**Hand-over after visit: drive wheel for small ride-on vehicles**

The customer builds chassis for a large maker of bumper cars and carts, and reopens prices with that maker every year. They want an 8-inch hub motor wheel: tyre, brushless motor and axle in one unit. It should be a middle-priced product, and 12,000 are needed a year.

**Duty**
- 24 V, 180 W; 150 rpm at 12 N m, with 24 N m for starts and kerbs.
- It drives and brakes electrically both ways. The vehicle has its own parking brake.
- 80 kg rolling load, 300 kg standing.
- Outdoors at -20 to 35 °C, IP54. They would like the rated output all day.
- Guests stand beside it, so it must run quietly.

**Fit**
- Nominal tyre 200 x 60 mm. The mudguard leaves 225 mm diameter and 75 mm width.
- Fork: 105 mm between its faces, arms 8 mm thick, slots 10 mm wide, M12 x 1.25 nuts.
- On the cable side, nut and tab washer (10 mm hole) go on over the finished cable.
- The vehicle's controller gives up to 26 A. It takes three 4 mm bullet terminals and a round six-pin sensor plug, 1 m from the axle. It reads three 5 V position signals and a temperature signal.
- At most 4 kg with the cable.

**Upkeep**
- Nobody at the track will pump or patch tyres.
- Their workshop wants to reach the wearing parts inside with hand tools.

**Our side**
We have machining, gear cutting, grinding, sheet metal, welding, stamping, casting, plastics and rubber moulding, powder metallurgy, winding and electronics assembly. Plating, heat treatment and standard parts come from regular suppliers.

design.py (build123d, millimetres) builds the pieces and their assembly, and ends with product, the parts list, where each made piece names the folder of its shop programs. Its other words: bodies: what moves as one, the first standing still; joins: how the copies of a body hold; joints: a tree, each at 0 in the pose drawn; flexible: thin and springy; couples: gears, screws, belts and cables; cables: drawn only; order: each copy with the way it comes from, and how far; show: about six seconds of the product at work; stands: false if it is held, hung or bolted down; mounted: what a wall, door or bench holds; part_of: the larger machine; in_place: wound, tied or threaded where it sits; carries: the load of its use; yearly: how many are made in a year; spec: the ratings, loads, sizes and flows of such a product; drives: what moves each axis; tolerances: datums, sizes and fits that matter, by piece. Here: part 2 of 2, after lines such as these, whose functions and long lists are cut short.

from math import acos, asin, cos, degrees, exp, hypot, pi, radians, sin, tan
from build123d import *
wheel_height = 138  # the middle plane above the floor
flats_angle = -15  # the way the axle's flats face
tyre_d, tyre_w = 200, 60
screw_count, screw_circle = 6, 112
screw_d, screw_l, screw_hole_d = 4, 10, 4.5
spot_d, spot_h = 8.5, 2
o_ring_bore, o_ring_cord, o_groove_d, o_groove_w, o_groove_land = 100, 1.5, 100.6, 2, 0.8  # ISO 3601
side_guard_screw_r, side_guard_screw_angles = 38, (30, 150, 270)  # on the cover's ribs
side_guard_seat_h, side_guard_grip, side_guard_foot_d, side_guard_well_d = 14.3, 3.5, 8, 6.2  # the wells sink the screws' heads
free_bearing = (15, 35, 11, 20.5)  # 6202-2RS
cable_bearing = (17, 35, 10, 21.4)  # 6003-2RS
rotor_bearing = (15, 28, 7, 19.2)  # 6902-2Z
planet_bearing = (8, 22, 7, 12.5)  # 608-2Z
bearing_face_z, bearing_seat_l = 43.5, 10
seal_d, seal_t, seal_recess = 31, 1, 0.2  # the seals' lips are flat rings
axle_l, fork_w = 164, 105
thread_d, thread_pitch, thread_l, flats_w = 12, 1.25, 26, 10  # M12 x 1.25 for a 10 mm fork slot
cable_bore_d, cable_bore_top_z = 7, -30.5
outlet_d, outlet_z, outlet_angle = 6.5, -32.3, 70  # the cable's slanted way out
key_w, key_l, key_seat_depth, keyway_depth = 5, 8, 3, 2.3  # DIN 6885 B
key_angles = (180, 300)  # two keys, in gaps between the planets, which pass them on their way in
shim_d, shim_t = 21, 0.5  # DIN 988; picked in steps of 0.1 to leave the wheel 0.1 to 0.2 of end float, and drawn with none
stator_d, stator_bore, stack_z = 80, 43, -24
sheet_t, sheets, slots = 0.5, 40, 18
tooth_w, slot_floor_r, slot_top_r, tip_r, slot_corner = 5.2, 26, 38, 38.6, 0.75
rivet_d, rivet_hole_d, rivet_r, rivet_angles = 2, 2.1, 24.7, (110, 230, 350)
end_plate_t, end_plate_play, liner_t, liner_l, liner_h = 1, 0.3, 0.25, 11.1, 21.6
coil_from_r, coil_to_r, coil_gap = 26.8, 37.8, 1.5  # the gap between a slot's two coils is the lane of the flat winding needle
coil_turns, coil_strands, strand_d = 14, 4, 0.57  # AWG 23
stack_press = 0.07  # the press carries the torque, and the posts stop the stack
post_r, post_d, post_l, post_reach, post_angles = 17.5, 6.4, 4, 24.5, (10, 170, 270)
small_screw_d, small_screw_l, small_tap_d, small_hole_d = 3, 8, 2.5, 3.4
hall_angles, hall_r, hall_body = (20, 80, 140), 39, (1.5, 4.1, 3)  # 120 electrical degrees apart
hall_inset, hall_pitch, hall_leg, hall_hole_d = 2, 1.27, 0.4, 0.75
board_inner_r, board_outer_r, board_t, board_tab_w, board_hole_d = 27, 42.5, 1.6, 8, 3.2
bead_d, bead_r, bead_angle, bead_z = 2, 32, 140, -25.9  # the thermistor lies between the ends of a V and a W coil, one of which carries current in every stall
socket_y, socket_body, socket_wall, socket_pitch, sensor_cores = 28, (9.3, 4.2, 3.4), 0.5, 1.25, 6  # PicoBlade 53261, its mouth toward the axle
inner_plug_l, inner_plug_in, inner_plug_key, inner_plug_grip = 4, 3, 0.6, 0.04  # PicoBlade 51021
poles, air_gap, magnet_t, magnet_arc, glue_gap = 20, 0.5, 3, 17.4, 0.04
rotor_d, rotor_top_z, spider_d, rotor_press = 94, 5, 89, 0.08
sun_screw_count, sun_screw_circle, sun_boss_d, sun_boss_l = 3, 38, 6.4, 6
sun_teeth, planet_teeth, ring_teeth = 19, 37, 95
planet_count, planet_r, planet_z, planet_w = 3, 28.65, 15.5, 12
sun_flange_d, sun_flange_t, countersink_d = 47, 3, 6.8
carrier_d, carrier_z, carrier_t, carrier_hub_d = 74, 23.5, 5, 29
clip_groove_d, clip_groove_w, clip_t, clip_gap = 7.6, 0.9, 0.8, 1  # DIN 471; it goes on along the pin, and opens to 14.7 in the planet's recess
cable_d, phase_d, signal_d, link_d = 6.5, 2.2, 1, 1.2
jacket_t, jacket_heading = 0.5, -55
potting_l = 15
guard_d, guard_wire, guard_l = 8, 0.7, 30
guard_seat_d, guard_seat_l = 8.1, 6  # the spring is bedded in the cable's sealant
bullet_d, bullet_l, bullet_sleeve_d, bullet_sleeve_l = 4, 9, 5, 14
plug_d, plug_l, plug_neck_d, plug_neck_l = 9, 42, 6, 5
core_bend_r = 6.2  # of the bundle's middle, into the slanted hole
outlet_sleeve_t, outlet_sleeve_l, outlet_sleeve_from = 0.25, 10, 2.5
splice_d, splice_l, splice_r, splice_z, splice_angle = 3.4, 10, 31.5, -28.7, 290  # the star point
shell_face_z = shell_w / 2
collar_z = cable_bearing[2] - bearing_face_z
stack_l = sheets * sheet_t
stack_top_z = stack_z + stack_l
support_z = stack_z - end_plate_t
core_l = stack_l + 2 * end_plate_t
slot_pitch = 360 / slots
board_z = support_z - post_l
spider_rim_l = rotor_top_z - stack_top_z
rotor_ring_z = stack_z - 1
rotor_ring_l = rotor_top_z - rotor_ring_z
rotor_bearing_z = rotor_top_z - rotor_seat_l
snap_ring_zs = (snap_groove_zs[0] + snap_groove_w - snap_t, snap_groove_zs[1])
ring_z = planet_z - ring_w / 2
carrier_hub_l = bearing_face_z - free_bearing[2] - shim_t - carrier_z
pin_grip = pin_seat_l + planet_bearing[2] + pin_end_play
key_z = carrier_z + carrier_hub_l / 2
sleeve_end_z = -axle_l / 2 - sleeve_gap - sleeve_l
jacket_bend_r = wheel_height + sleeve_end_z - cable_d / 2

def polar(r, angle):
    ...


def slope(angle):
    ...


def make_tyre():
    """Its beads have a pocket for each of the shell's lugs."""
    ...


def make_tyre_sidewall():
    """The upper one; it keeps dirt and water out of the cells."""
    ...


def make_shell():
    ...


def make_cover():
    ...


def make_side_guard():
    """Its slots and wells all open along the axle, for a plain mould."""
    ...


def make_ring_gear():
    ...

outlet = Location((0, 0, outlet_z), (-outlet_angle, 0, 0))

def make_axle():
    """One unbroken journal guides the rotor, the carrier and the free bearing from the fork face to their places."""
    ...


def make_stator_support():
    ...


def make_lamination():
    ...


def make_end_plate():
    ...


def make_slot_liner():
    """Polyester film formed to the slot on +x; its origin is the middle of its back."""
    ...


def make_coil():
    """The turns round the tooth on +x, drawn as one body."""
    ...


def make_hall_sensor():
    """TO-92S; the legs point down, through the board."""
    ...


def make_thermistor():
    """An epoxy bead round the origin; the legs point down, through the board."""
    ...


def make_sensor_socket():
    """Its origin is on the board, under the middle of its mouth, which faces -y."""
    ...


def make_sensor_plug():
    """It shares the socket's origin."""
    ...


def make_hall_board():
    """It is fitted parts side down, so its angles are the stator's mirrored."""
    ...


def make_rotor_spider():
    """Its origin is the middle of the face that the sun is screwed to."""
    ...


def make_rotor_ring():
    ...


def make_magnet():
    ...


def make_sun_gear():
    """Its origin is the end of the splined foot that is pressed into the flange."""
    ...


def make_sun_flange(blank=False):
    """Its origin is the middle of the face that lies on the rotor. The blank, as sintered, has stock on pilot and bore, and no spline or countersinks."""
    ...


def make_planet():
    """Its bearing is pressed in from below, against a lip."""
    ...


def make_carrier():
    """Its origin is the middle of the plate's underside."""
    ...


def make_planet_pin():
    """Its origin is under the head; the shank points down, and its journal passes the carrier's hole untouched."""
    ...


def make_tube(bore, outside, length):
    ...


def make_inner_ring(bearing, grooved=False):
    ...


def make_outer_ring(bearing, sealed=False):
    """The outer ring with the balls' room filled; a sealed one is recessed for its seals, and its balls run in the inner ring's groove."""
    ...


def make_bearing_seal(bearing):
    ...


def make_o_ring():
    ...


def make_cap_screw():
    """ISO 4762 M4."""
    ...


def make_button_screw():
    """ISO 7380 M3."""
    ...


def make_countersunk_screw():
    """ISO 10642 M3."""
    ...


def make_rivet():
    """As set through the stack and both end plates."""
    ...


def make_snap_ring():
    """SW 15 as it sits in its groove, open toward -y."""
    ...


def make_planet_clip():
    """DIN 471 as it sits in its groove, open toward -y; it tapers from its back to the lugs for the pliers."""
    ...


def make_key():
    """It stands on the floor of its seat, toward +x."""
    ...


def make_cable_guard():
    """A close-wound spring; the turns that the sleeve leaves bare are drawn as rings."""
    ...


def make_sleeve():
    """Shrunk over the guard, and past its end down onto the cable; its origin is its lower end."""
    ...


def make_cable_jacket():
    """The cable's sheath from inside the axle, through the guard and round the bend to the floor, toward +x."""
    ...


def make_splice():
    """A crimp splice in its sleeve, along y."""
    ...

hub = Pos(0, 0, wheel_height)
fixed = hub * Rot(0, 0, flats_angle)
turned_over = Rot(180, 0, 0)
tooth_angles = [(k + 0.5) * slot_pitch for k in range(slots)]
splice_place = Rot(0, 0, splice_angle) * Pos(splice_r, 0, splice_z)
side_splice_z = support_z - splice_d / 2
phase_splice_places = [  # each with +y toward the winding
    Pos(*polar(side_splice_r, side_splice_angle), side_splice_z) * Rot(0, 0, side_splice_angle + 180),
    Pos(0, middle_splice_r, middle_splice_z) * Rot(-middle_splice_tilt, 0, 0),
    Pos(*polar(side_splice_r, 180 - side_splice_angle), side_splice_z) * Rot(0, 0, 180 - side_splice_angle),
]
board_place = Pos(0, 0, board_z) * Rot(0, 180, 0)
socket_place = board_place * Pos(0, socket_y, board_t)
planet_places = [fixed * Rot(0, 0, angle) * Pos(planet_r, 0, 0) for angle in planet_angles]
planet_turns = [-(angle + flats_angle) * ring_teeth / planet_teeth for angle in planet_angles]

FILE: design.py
# The cable's loop on the floor, and the leads at its end: x, y and heading
cable_loop = [(*polar(jacket_bend_r, jacket_heading), jacket_heading), (30, -90, -105), (-20, -128, -172), (-113, -115, 160), (-205, -42, 118), (-234, 100, 88), (-205, 227, 60), (-60, 366, 28), (104, 404, -3), (168, 388, -40)]
phase_ways = [(188, 350, -78), (196, 350, -78), (191, 350, -82)]
phase_ends = [(207, 268, -78), (213, 270, -76), (202, 264, -80)]
plug_way, plug_end = (235, 365, -12), (330, 345, -12)


def on_floor(x, y, heading, z, further=0):
    dx, dy = polar(further, heading)
    return ["frame", [x + dx, y + dy, z], [*polar(1, heading), 0]]


def connector(end, z, d, start, length, finish):
    """A connector's body on the end of a lead; it comes crimped to the cable."""
    return {"d": d, "finish": finish, "through": [on_floor(*end, z, start), on_floor(*end, z, start + length)]}


def inside(point, way):
    """A cable's point, given in the axle's coordinates."""
    return ["frame", list((fixed * Pos(*point)).position), list(Vector(*way).normalized().rotate(Axis.Z, flats_angle))]


def along(place, x, y, z=0):
    """A cable's point on a part that stands on the axle, heading along the part's y."""
    point = (place * Pos(x, y, z)).position
    return inside(point, (place * Pos(x, y + 1, z)).position - point)


def round_axle(r, angle, z, heading, rise=0):
    """A cable's point round the axle; heading 0 is outward, 90 anticlockwise."""
    return inside((*polar(r, angle), z), (*polar(1, angle + heading), rise))


def through_outlet(x, y):
    """A core's way from the jacket's end, at x, y in the bore, out through the slanted hole."""
    bend_z = outlet_z - core_bend_r * slope(outlet_angle / 2)
    bend = [inside((x, core_bend_r - polar(core_bend_r - y, a)[0], bend_z + polar(core_bend_r - y, a)[1]), (0, *polar(1, 90 - a))) for a in (0, outlet_angle / 2, outlet_angle)]
    return [inside((x, y, -bearing_face_z), (0, 0, 1)), *bend, along(outlet * Rot(90, 0, 0), x, outlet_sleeve_from + outlet_sleeve_l, -y)]


def out_of_jacket(across, up):
    x, y, heading = cable_loop[-1]
    dx, dy = polar(across, heading + 90)
    return on_floor(x + dx, y + dy, heading, cable_d / 2 + up)


if __name__ == "__main__":
    sidewall, cover, side_guard, screw, o_ring = make_tyre_sidewall(), make_cover(), make_side_guard(), make_cap_screw(), make_o_ring()
    lamination, end_plate, rivet, liner, coil = make_lamination(), make_end_plate(), make_rivet(), make_slot_liner(), make_coil()
    hall, board_screw, magnet, sun_screw = make_hall_sensor(), make_button_screw(), make_magnet(), make_countersunk_screw()
    planet, pin, key, splice = make_planet(), make_planet_pin(), make_key(), make_splice()
    rotor_inner, rotor_outer = make_inner_ring(rotor_bearing), make_outer_ring(rotor_bearing)
    planet_inner, planet_outer = make_inner_ring(planet_bearing), make_outer_ring(planet_bearing)
    free_seal, cable_seal = make_bearing_seal(free_bearing), make_bearing_seal(cable_bearing)
    snap_ring, clip = make_snap_ring(), make_planet_clip()
    sides = [hub, hub * turned_over]
    free_z = bearing_face_z - free_bearing[2]
    assembly = Compound(children=[
        hub * make_tyre(),  # Tyre-1
        *[side * sidewall for side in sides],  # Tyre sidewall
        hub * make_shell(),  # Shell-1
        *[side * Pos(0, 0, shell_face_z) * cover for side in sides],  # Cover
        *[side * Pos(*polar(screw_circle / 2, k * 360 / screw_count), shell_face_z + spot_h) * screw for side in sides for k in range(screw_count)],  # Cover screw
        *[side * Pos(0, 0, shell_face_z - o_groove_land - o_groove_w / 2) * o_ring for side in sides],  # O-ring
        *[side * Pos(0, 0, shell_face_z) * side_guard for side in sides],  # Side guard
        *[side * Pos(*polar(side_guard_screw_r, angle), shell_face_z + side_guard_seat_h + side_guard_grip) * board_screw for side in sides for angle in side_guard_screw_angles],  # Guard screw
        hub * Pos(0, 0, ring_z) * make_ring_gear(),  # Ring gear-1
        hub * Pos(0, 0, free_z) * make_inner_ring(free_bearing, True),  # Free bearing inner ring-1
        hub * Pos(0, 0, free_z) * make_outer_ring(free_bearing, True),  # Free bearing outer ring-1
        *[hub * Pos(0, 0, z) * free_seal for z in (bearing_face_z - seal_recess - seal_t, free_z + seal_recess)],  # Free bearing seal
        hub * Pos(0, 0, -bearing_face_z) * make_inner_ring(cable_bearing, True),  # Cable bearing inner ring-1
        hub * Pos(0, 0, -bearing_face_z) * make_outer_ring(cable_bearing, True),  # Cable bearing outer ring-1
        *[hub * Pos(0, 0, z) * cable_seal for z in (seal_recess - bearing_face_z, collar_z - seal_recess - seal_t)],  # Cable bearing seal
        fixed * make_axle(),  # Axle-1
        fixed * Pos(0, 0, support_z) * make_stator_support(),  # Stator support-1
        *[fixed * Pos(0, 0, stack_z + k * sheet_t) * lamination for k in range(sheets)],  # Lamination
        *[fixed * Pos(0, 0, z) * end_plate for z in (support_z, stack_top_z)],  # End plate
        *[fixed * Pos(*polar(rivet_r, angle), support_z + core_l) * rivet for angle in rivet_angles],  # Stack rivet
        *[fixed * Rot(0, 0, k * slot_pitch) * Pos(slot_floor_r, 0, support_z + (core_l - liner_h) / 2) * liner for k in range(slots)],  # Slot liner
        *[fixed * Rot(0, 0, angle) * Pos(0, 0, stack_z + stack_l / 2) * coil for angle in tooth_angles],  # Coil
        *[fixed * Rot(0, 0, angle) * Pos(hall_r, 0, stack_z + hall_inset) * hall for angle in hall_angles],  # Hall sensor
        fixed * Pos(*polar(bead_r, bead_angle), bead_z) * Rot(0, 0, bead_angle) * make_thermistor(),  # Thermistor-1
        fixed * board_place * make_hall_board(),  # Hall board-1
        fixed * socket_place * make_sensor_socket(),  # Sensor socket-1
        fixed * socket_place * make_sensor_plug(),  # Sensor plug-1
        *[fixed * Pos(*polar(post_r, angle), board_z - board_t) * turned_over * board_screw for angle in post_angles[:2]],  # Board screw
        hub * Pos(0, 0, rotor_top_z) * make_rotor_spider(),  # Rotor spider-1
        hub * Pos(0, 0, rotor_ring_z) * make_rotor_ring(),  # Rotor ring-1
        *[hub * Rot(0, 0, k * 360 / poles) * Pos(0, 0, stack_z) * magnet for k in range(poles)],  # Magnet
        *[hub * Pos(0, 0, rotor_bearing_z + k * rotor_bearing[2]) * rotor_inner for k in range(2)],  # Rotor bearing inner ring
        *[hub * Pos(0, 0, rotor_bearing_z + k * rotor_bearing[2]) * rotor_outer for k in range(2)],  # Rotor bearing outer ring
        *[fixed * Pos(0, 0, z) * Rot(0, 0, 180) * snap_ring for z in snap_ring_zs],  # Snap ring
        hub * Pos(0, 0, rotor_top_z) * make_sun_flange(),  # Sun flange-1
        hub * Pos(0, 0, rotor_top_z) * make_sun_gear(),  # Sun gear-1
        *[hub * Pos(*polar(sun_screw_circle / 2, k * 360 / sun_screw_count), rotor_top_z + sun_flange_t - 0.04) * sun_screw for k in range(sun_screw_count)],  # Sun screw
        fixed * Pos(0, 0, carrier_z) * make_carrier(),  # Carrier-1
        *[fixed * Rot(0, 0, angle) * Pos(free_bearing[0] / 2 - key_seat_depth, 0, key_z) * key for angle in key_angles],  # Key
        fixed * Pos(0, 0, carrier_z + carrier_hub_l) * make_tube(free_bearing[0] + 0.1, shim_d, shim_t),  # Shim-1
        *[place * Pos(0, 0, carrier_z + carrier_t) * pin for place in planet_places],  # Planet pin
        *[place * Pos(0, 0, planet_z) * Rot(0, 0, turn) * planet for place, turn in zip(planet_places, planet_turns)],  # Planet
        *[place * Pos(0, 0, planet_z - planet_bearing[2] / 2) * planet_inner for place in planet_places],  # Planet bearing inner ring
        *[place * Pos(0, 0, planet_z - planet_bearing[2] / 2) * planet_outer for place in planet_places],  # Planet bearing outer ring
        *[place * Pos(0, 0, carrier_z + carrier_t - pin_grip - clip_t) * clip for place in planet_places],  # Planet clip
        fixed * Pos(0, 0, guard_seat_l - axle_l / 2) * make_cable_guard(),  # Cable guard-1
        fixed * Pos(0, 0, sleeve_end_z) * make_sleeve(),  # Sleeve-1
        hub * Rot(0, 0, jacket_heading) * make_cable_jacket(),  # Cable jacket-1
        fixed * Pos(0, 0, -bearing_face_z - potting_l) * make_tube(cable_d + glue_gap, cable_bore_d - glue_gap, potting_l),  # Potting-1
        fixed * splice_place * splice,  # Star splice-1
        *[fixed * place * splice for place in phase_splice_places],  # Phase splice
        fixed * outlet * Pos(0, 0, outlet_sleeve_from) * make_tube(outlet_d - 2 * outlet_sleeve_t, outlet_d - glue_gap, outlet_sleeve_l),  # Outlet sleeve-1
    ])


def copies(piece, count):
    return [f"{piece}-{k + 1}" for k in range(count)]


def bearing_parts(name, k=1):
    return [f"{name} inner ring-{k}", f"{name} outer ring-{k}"]


def thread(male, d, pitch, start, end):
    return {"male": male, "d": d, "pitch": pitch, "from": list(start), "to": list(end)}


def put(what, way, travel):
    return {"put": what, "from": list(way), "travel": travel}


UP, DOWN = (0, 0, 1), (0, 0, -1)
laminations, liners, coils, magnets = copies("Lamination", sheets), copies("Slot liner", slots), copies("Coil", slots), copies("Magnet", poles)
phase_splices, sidewalls = copies("Phase splice", 3), copies("Tyre sidewall", 2)
cover_screws, planet_numbers = copies("Cover screw", 2 * screw_count), range(1, planet_count + 1)
side_guards, guard_screws = copies("Side guard", 2), copies("Guard screw", 2 * len(side_guard_screw_angles))
free_parts = bearing_parts("Free bearing") + copies("Free bearing seal", 2)
cable_parts = bearing_parts("Cable bearing") + copies("Cable bearing seal", 2)

# Supply, from the vehicle's controller, which also holds the fuse and the stop input that cuts the drive:
#   phases: 24 V, 11.4 A rated, 23.5 A peak; 4 mm bullet terminals -> 1.5 mm2 FEP cores (yellow U, blue V, green W) -> three crimp splices -> the first coil of each phase.
#   Each phase is two groups of three coils in series, joined by a jumper; the three tails meet in the star splice. 0.178 ohm between leads.
#   The wire runs on from coil to coil of a group, and the middle coil is wound the other way; these short links are left out
#   sensors: 5 V, 20 mA; keyed six-pin plug -> 0.1 mm2 FEP cores (red 5 V; yellow, blue and green signals; white temperature; black 0 V) -> sensor plug -> socket J1 on the Hall board.
#   J1 feeds the three Hall sensors, and the thermistor between white and black, by which the controller cuts driving back from 125 C and stops it at 130 C; it must never cut back braking.
#   The brake is electronic, through the phases. Nothing twists: all that the cable feeds stands still on the axle.
phase_colours, signal_colours = ("#e0c020", "#1f5fbf", "#1f8f4f"), ("#c02020", "#e0c020", "#1f5fbf", "#1f8f4f", "#f0f0f0", "#151515")
phase_cores = [(1.75, -0.45), (0, -1.85), (-1.75, -0.45)]
signal_cores = [(1.55, 1.2), (0.5, 2), (0.5, 1), (-0.5, 1), (-0.5, 2), (-1.55, 1.2)]
phase_coils = [(23, 70, 210, 250), (90, 130, 310, 270), (157, 190, 370, 330)]  # lead, jumper from, jumper to, tail; each Hall sensor sits between two groups
phase_sweeps = [[inside((9, 21.5, side_splice_z - 0.5), (1, 0, 0))], [], [inside((-9, 21.5, side_splice_z - 0.5), (-1, 0, 0))]]  # U and W curve round to their splices
jumper_lanes = [(25.7, -1.1), (25.7, 0.15), (24.5, -0.5)]  # radius and height, over 1 clear of the rotor
lead_z, link_z = support_z - 1.1, stack_top_z + end_plate_t + 1.1
cables = [
    {"d": cable_d, "finish": "black rubber", "through": [on_floor(*spot, cable_d / 2) for spot in cable_loop]},
    {"d": cable_d - 2 * jacket_t - 0.1, "finish": "black rubber", "through": [inside((0, 0, -bearing_face_z), DOWN), inside((0, 0, sleeve_end_z), DOWN), on_floor(*cable_loop[0], cable_d / 2)]},
]
for colour, (x, y), sweep_round, place, (lead, leave, arrive, _), (jumper_r, jumper_z), way, end in zip(phase_colours, phase_cores, phase_sweeps, phase_splice_places, phase_coils, jumper_lanes, phase_ways, phase_ends):
    cables += [
        {"d": phase_d, "finish": f"{colour} plastic", "through": [out_of_jacket(-x, y), on_floor(*way, phase_d / 2), on_floor(*end, bullet_sleeve_d / 2)]},
        connector(end, bullet_sleeve_d / 2, bullet_sleeve_d, 0, bullet_sleeve_l, "black plastic"),
        connector(end, bullet_sleeve_d / 2, bullet_d, bullet_sleeve_l, bullet_l, "tin"),
        {"d": phase_d, "finish": f"{colour} plastic", "through": [*through_outlet(x, y), *sweep_round, along(place, 0, -splice_l / 2)]},
        {"d": link_d, "finish": "copper", "through": [along(place, 0, splice_l / 2), round_axle(coil_from_r + 0.5, lead, lead_z, (lead - 90) / 3, 0.4)]},
        {"d": link_d, "finish": "copper", "through": [
            round_axle(coil_from_r, leave, link_z, 115), *[round_axle(jumper_r, angle, jumper_z, 90) for angle in range(leave + 30, arrive - 29, 30)], round_axle(coil_from_r, arrive, link_z, 65)]},
    ]
for k, ((x, y), colour) in enumerate(zip(signal_cores, signal_colours)):
    across = (k - (sensor_cores - 1) / 2) * socket_pitch
    cables += [
        {"d": signal_d, "finish": f"{colour} plastic", "through": [out_of_jacket(-x, y), *[on_floor(px, py - x, heading, plug_d / 2 + y - 1.5) for px, py, heading in (plug_way, plug_end)]]},
        {"d": signal_d, "finish": f"{colour} plastic", "through": [  # short and stiff, and 2 or more clear of the cover's boss
            *through_outlet(x, y), inside((-across, 19, board_z - 1), (0, 1, -0.2)), along(socket_place, across, inner_plug_in - inner_plug_l, socket_body[2] / 2)]},
    ]
cables += [connector(plug_end, plug_d / 2, plug_neck_d, 0, plug_neck_l, "black plastic"), connector(plug_end, plug_d / 2, plug_d, plug_neck_l, plug_l - plug_neck_l, "black plastic")]
for (*_, tail), across in zip(phase_coils, (-0.6, 0.6, 0)):
    side = 1 if tail < splice_angle else -1
    mouth = (splice_place * Pos(across, -side * splice_l / 2, 0)).position
    cables.append({"d": link_d, "finish": "copper", "through": [round_axle(splice_r + 3 * across, tail, splice_z + 1.1, side * 90, -0.6), inside(mouth, (*polar(side, splice_angle + 90), 0))]})

product = {
    "name": "8-inch geared brushless hub motor wheel",
    "yearly": 12000,
    "pieces": {
        "Shell": {"folder": "shell", "material": "aluminium A380", "finish": "aluminium"},
        "Cover": {"folder": "cover", "material": "aluminium A380", "finish": "aluminium"},
        "Side guard": {"folder": "side_guard", "material": "PA6-GF30", "finish": "black plastic"},
        "Ring gear": {"folder": "ring_gear", "material": "steel C45", "finish": "steel"},
        "Axle": {"folder": "axle", "material": "alloy steel 42CrMo4", "finish": "blackened steel",
                 "threads": [thread(True, thread_d, thread_pitch, (0, 0, side * axle_l / 2), (0, 0, side * (axle_l / 2 - thread_l))) for side in (1, -1)]},
        "Stator support": {"folder": "stator_support", "material": "aluminium A380", "finish": "aluminium"},
        "Lamination": {"folder": "lamination", "material": "electrical steel M400-50A", "finish": "steel"},
        "End plate": {"folder": "end_plate", "material": "PBT-GF30 V0", "finish": "#e6e2d6 plastic"},
        "Slot liner": {"folder": "slot_liner", "material": "PET", "finish": "white plastic"},
        "Hall board": {"folder": "hall_board", "material": "FR4", "finish": "green plastic"},
        "Rotor spider": {"folder": "rotor_spider", "material": "aluminium A380", "finish": "aluminium"},
        "Rotor ring": {"folder": "rotor_ring", "material": "structural steel S355", "finish": "zinc steel"},
        "Sun flange": {"folder": "sun_flange", "material": "sintered steel", "finish": "steel"},
        "Sun gear": {"folder": "sun_gear", "material": "case-hardening steel 16MnCr5", "finish": "steel"},
        "Carrier": {"folder": "carrier", "material": "sintered steel", "finish": "steel"},
        "Planet pin": {"folder": "planet_pin", "material": "bolt steel 23MnB4", "finish": "steel"},
        "Planet": {"folder": "planet", "material": "alloy steel 42CrMo4", "finish": "steel"},
        "Tyre": {"folder": "tyre", "material": "rubber NR", "finish": "black rubber"},
        "Tyre sidewall": {"folder": "tyre_sidewall", "material": "rubber NR", "finish": "black rubber"},
        "Cover screw": {"bought": f"ISO4762 M{screw_d}x{screw_l}", "material": "stainless steel 304", "finish": "stainless steel"},
        "Guard screw": {"bought": f"ISO7380 M{small_screw_d}x{small_screw_l}", "material": "stainless steel 304", "finish": "stainless steel"},
        "Board screw": {"bought": f"ISO7380 M{small_screw_d}x{small_screw_l}"},
        "Sun screw": {"bought": f"ISO10642 M{small_screw_d}x{small_screw_l}"},
        "Stack rivet": {"bought": f"RIVET {rivet_d}x{core_l:g}"},
        "O-ring": {"bought": f"ORING {o_ring_bore}x{o_ring_cord}", "material": "rubber NBR"},
        "Free bearing inner ring": {"bought": "ball bearing 6202-2RS C3", "material": "bearing steel 100Cr6", "finish": "steel", "grams": 13},
        "Free bearing outer ring": {"bought": "ball bearing 6202-2RS C3", "material": "bearing steel 100Cr6", "finish": "steel", "grams": 30},
        "Free bearing seal": {"bought": "ball bearing 6202-2RS C3", "material": "rubber NBR", "finish": "#1c4fa0 plastic", "grams": 1},
        "Cable bearing inner ring": {"bought": "ball bearing 6003-2RS C3", "material": "bearing steel 100Cr6", "finish": "steel", "grams": 11},
        "Cable bearing outer ring": {"bought": "ball bearing 6003-2RS C3", "material": "bearing steel 100Cr6", "finish": "steel", "grams": 26},
        "Cable bearing seal": {"bought": "ball bearing 6003-2RS C3", "material": "rubber NBR", "finish": "#1c4fa0 plastic", "grams": 1},
        "Rotor bearing inner ring": {"bought": "BEARING 6902"},
        "Rotor bearing outer ring": {"bought": "BEARING 6902"},
        "Planet bearing inner ring": {"bought": "BEARING 608"},
        "Planet bearing outer ring": {"bought": "BEARING 608"},
        "Planet clip": {"bought": "external circlip DIN 471 8 x 0.8", "material": "spring steel", "finish": "blackened steel", "flexible": True},
        "Snap ring": {"bought": "external snap ring SW 15, circlip without lugs", "material": "spring steel", "finish": "blackened steel", "flexible": True},
        "Key": {"bought": f"parallel key DIN 6885 B {key_w} x {key_w} x {key_l}", "material": "steel C45", "finish": "steel"},
        "Shim": {"bought": "shim washer DIN 988 15 x 21 x 0.5", "material": "steel DC01", "finish": "steel"},
        "Coil": {"bought": f"enamelled copper wire, class 180, {coil_strands} x {strand_d} mm, {coil_turns} turns", "material": "copper", "finish": "copper", "grams": 8},
        "Magnet": {"bought": "NdFeB N35SH arc magnet 20 x 13 x 3, nickel-plated", "material": "steel", "finish": "nickel", "grams": 5.6},
        "Hall sensor": {"bought": "Hall latch SS41F TO-92S 5 V", "material": "bakelite", "finish": "black plastic", "grams": 0.1},
        "Thermistor": {"bought": "NTC thermistor 10k B3950, epoxy bead, 150 C", "material": "bakelite", "finish": "black plastic", "grams": 0.05},
        "Sensor socket": {"bought": "socket PicoBlade 53261-0671, 6 pins, 1 A", "material": "PA6-GF30 V0", "finish": "#e6e2d6 plastic", "grams": 0.2},
        "Sensor plug": {"bought": "plug PicoBlade 51021-0600, 6 pins, 1 A", "material": "PBT-GF30 V0", "finish": "white plastic", "grams": 0.1},
        "Star splice": {"bought": "crimp splice 2.5 mm2 in a glass-fibre sleeve", "material": "copper", "finish": "white plastic", "grams": 0.5},
        "Phase splice": {"bought": "crimp splice 2.5 mm2 in a glass-fibre sleeve", "material": "copper", "finish": "white plastic", "grams": 0.5},
        "Cable guard": {"bought": f"spring cable guard {guard_d} x {guard_l}, strain relief", "material": "stainless steel 304", "finish": "stainless steel", "grams": 3},
        "Sleeve": {"bought": "heat-shrink sleeve 9.5 mm with adhesive", "material": "HDPE", "finish": "black plastic"},
        "Cable jacket": {"bought": "motor cable 3 x 1.5 + 6 x 0.1 mm2, FEP cores 200 C, PVC sheath 105 C, with bullet terminals and sensor plug", "material": "PVC", "finish": "black rubber", "flexible": True},
        "Potting": {"bought": "polyurethane sealant", "material": "TPU", "finish": "white rubber"},
        "Outlet sleeve": {"bought": "polyurethane-coated glass-fibre sleeving 6 mm, class F 155 C, as a cable bush", "material": "TPU", "finish": "white plastic"},
    },
    "bodies": {
        "frame": ["Axle-1"],
        "wheel": ["Tyre-1", *sidewalls, "Shell-1", "Ring gear-1", *copies("Cover", 2), *copies("O-ring", 2), *cover_screws, *side_guards, *guard_screws, *free_parts[1:], *cable_parts[1:]],
        "rotor": ["Rotor spider-1", "Rotor ring-1", *magnets, *copies("Rotor bearing outer ring", 2), "Sun flange-1", "Sun gear-1", *copies("Sun screw", sun_screw_count)],
        **{f"planet {k}": [f"Planet-{k}", f"Planet bearing outer ring-{k}"] for k in planet_numbers},
    },

    # Every screw has thread locker. Retaining compound backs the press fits of the sun's foot and of the bearings in aluminium; neither is drawn
    "joins": [
        ["Tyre-1", "Shell-1", "press"],  # stretched on between the lips, and keyed by the lugs
        *[[name, "Tyre-1", "glue"] for name in sidewalls],  # cold-vulcanised, as a tyre patch is, to the rebate's walls and all the webs
        ["Ring gear-1", "Shell-1", "press"],
        ["Free bearing outer ring-1", "Cover-1", "press"], ["Cable bearing outer ring-1", "Cover-2", "press"],
        ["Stator support-1", "Axle-1", "press"],
        *[[name, "Stator support-1", "press"] for name in laminations],
        *[[name, "End plate-1", "tie"] for name in coils],  # wound round a tooth and both end plates, then varnished
        *[[name, "Hall board-1", "solder"] for name in (*copies("Hall sensor", 3), "Thermistor-1", "Sensor socket-1")],
        *[["Thermistor-1", f"Coil-{tooth_angles.index(bead_angle + side * slot_pitch / 2) + 1}", "glue"] for side in (-1, 1)],
        ["Sensor plug-1", "Sensor socket-1", "press"],  # its contacts and friction lock grip
        *[[name, laminations[round((hall_inset + hall_body[2] / 2) / sheet_t)], "glue"] for name in copies("Hall sensor", 3)],  # to all the sheets of its slot's mouth
        ["Star splice-1", f"Coil-{tooth_angles.index(splice_angle) + 1}", "tie"],  # laced down with cord, as leads and jumpers are; the cord is left out
        *[[name, seat, "glue"] for name, seat in zip(phase_splices, ("End plate-1", "Stator support-1", "End plate-1"))],  # bedded in sealant, which also holds the sensor leads; it isn't drawn
        ["Rotor ring-1", "Rotor spider-1", "press"],
        *[[name, "Rotor ring-1", "glue"] for name in magnets],
        *[[name, "Rotor spider-1", "press"] for name in copies("Rotor bearing outer ring", 2)],
        *[[name, "Axle-1", "snap"] for name in copies("Snap ring", 2)],
        ["Sun gear-1", "Sun flange-1", "press"],  # the spline takes the torque
        *[[f"Planet pin-{k}", "Carrier-1", "press"] for k in planet_numbers],
        *[[f"Planet clip-{k}", f"Planet pin-{k}", "snap"] for k in planet_numbers],
        *[[f"Planet-{k}", f"Planet bearing outer ring-{k}", "press"] for k in planet_numbers],
        ["Cable guard-1", "Axle-1", "glue"],
        ["Sleeve-1", "Cable guard-1", "crimp"],  # shrunk on with heat
        ["Outlet sleeve-1", "Axle-1", "glue"], ["Potting-1", "Axle-1", "glue"], ["Cable jacket-1", "Potting-1", "glue"],
    ],
    "joints": [
        {"name": "wheel", "type": "hinge", "on": "frame", "moves": "wheel", "at": list(hub.position), "axis": UP},
        {"name": "rotor", "type": "hinge", "on": "frame", "moves": "rotor", "at": list((hub * Pos(0, 0, rotor_bearing_z + rotor_bearing[2])).position), "axis": UP},
        *[{"name": f"planet {k}", "type": "hinge", "on": "frame", "moves": f"planet {k}", "at": list((place * Pos(0, 0, planet_z)).position), "axis": UP} for k, place in zip(planet_numbers, planet_places)],
    ],
    "couples": [
        *[{"follows": f"planet {k}", "drive": "wheel", "ratio": ring_teeth / planet_teeth, "between": [f"Planet-{k}", "Ring gear-1"]} for k in planet_numbers],
        {"follows": "rotor", "drive": "planet 1", "ratio": -planet_teeth / sun_teeth, "between": ["Sun gear-1", "Planet-1"]},
    ],
    # 12 N m at 11.4 A and 150 rpm on 24 V; 24 N m at 23.5 A
    "drives": [{"joint": "wheel", "by": ["Coil-1", "Magnet-1"], "rated": 12, "peak": 24, "speed": 900}],
    "cables": cables,
    "order": [
        {"put": ["Axle-1"]},
        put(["Outlet sleeve-1"], (*polar(sin(radians(outlet_angle)), 90 + flats_angle), cos(radians(outlet_angle))), 15),
        put(["Cable guard-1"], DOWN, 15),
        put(["Sleeve-1"], DOWN, 35),  # shrunk once the cable is in its place
        {"put": ["Cable jacket-1"], "in_place": "threaded"},  # bare end first, and 60 further than it will sit; plug and terminals later pass the cable bearing
        {"group": "stator", "steps": [
            {"put": ["End plate-1"]},
            *[put([name], UP, 5) for name in laminations],
            put(["End plate-2"], UP, 5),
            put(copies("Stack rivet", 3), UP, 30),
            put(liners, UP, 30),
            *[{"put": [name], "in_place": "wound"} for name in coils],
            put(["Star splice-1"], DOWN, 10),
            put(["Stator support-1"], DOWN, 35),
            put([*copies("Hall sensor", 3), "Thermistor-1"], DOWN, 15),
            {"group": "board", "steps": [{"put": ["Hall board-1"]}, put(["Sensor socket-1"], DOWN, 10)]},
            put(["@board"], DOWN, 10),  # the legs are soldered on its outer face
            put(copies("Board screw", 2), DOWN, 15),
        ]},
        put(["@stator"], UP, 125),
        put(phase_splices, DOWN, 15),  # crimped in the open on the slack cores, and laid down as the cable is drawn back
        {"put": ["Sensor plug-1"], "path": [[*polar(-inner_plug_l, 90 + flats_angle), 0], [0, 0, -10]]},  # crimped on the threaded cable
        {"put": ["Potting-1"], "in_place": "poured"},  # injected through the slanted hole, round and between the cores
        {"group": "rotor", "steps": [
            {"put": ["Rotor spider-1"]},
            put(["Rotor ring-1"], DOWN, 35),
            put(magnets, DOWN, 30),
            put(bearing_parts("Rotor bearing", 1), UP, 25),
            put(bearing_parts("Rotor bearing", 2), UP, 25),
        ]},
        put(["@rotor"], UP, 115),
        put(["Snap ring-1"], UP, 85),
        {"group": "sun", "steps": [{"put": ["Sun flange-1"]}, put(["Sun gear-1"], UP, 10)]},
        put(["@sun"], UP, 85),
        put(copies("Sun screw", sun_screw_count), UP, 25),
        put(["Snap ring-2"], UP, 65),
        *[put([name], (*polar(1, angle + flats_angle), 0), 10) for name, angle in zip(copies("Key", len(key_angles)), key_angles)],
        # Each planet is pressed over its bearing's outer ring, so that the balls take no load
        *[{"group": f"planet {k}", "steps": [{"put": bearing_parts("Planet bearing", k)}, put([f"Planet-{k}"], UP, 15)]} for k in planet_numbers],
        {"group": "carrier", "steps": [
            {"put": ["Carrier-1"]},
            put(copies("Planet pin", planet_count), UP, 25),
            *[put([f"@planet {k}"], DOWN, 15) for k in planet_numbers],
            put(copies("Planet clip", planet_count), DOWN, 10),
        ]},
        put(["@carrier"], UP, 80),  # turned until the planets drop into the sun, and then on to the keys
        put(["Shim-1"], UP, 55),
        {"group": "rim", "steps": [
            {"put": ["Shell-1"]},
            put(["Ring gear-1"], UP, 25),
            put(["Tyre-1"], UP, 60),  # warmed, and stretched over the lip on a cone
            *[put([name], way, 15) for name, way in zip(sidewalls, (UP, DOWN))],  # at any angle, and only now, so that their bond is never stretched
        ]},
        put(["@rim"], UP, 120),
        {"group": "free cover", "steps": [{"put": ["Cover-1"]}, put(free_parts, DOWN, 25), put(["O-ring-1"], DOWN, 10)]},
        put(["@free cover"], UP, 65),
        put(cover_screws[:screw_count], UP, 25),
        put(side_guards[:1], UP, 60),
        put(guard_screws[:len(side_guard_screw_angles)], UP, 25),
        {"group": "cable cover", "steps": [{"put": ["Cover-2"]}, put(cable_parts, UP, 25), put(["O-ring-2"], UP, 10)]},
        put(["@cable cover"], DOWN, 95),
        put(cover_screws[screw_count:], DOWN, 25),
        put(side_guards[1:], DOWN, 90),
        put(guard_screws[len(side_guard_screw_angles):], DOWN, 25),
    ],
    "show": [{"move": {"wheel": 45}, "seconds": 1.5}, {"move": {"wheel": 405}, "seconds": 3, "steady": True}, {"move": {"wheel": 0}, "seconds": 2}],
    # The two plain seats that carry the motor's torque stay tight in frost, when their aluminium shrinks from the steel
    "tolerances": {
        "Rotor spider": {"features": [{"at": [(spider_d + rotor_press) / 2, 0, -spider_rim_l / 2], "size": "js7"}]},
        "Rotor ring": {"features": [{"at": [spider_d / 2, 0, rotor_ring_l - spider_rim_l / 2], "size": "JS7"}]},
        "Stator support": {"features": [{"at": [(stator_bore + stack_press) / 2, 0, core_l / 2], "size": "js7"}]},
        "Lamination": {"features": [{"at": [stator_bore / 2, 0, sheet_t / 2], "size": [-0.05, 0.025]}]},
    },
    "stands": False,
    "mounted": ["Axle-1"],
    "part_of": "bumper car, stroller or cart",
    "carries": [{"on": ["Tyre-1"], "newtons": 800, "way": [0, 1, 0]}],
    "spec": {
        "grams": 3750,
        "volts": 24, "watts": 180, "ip": 54,
        "mates": [["Axle-1", "M12x1.25"]],
        "loads": [{"joint": "wheel", "newton_metres": 24}, {"on": "Tyre-1", "newtons": 2940, "way": [0, 1, 0], "at": [0, -tyre_d / 2, wheel_height]}],
    },
}
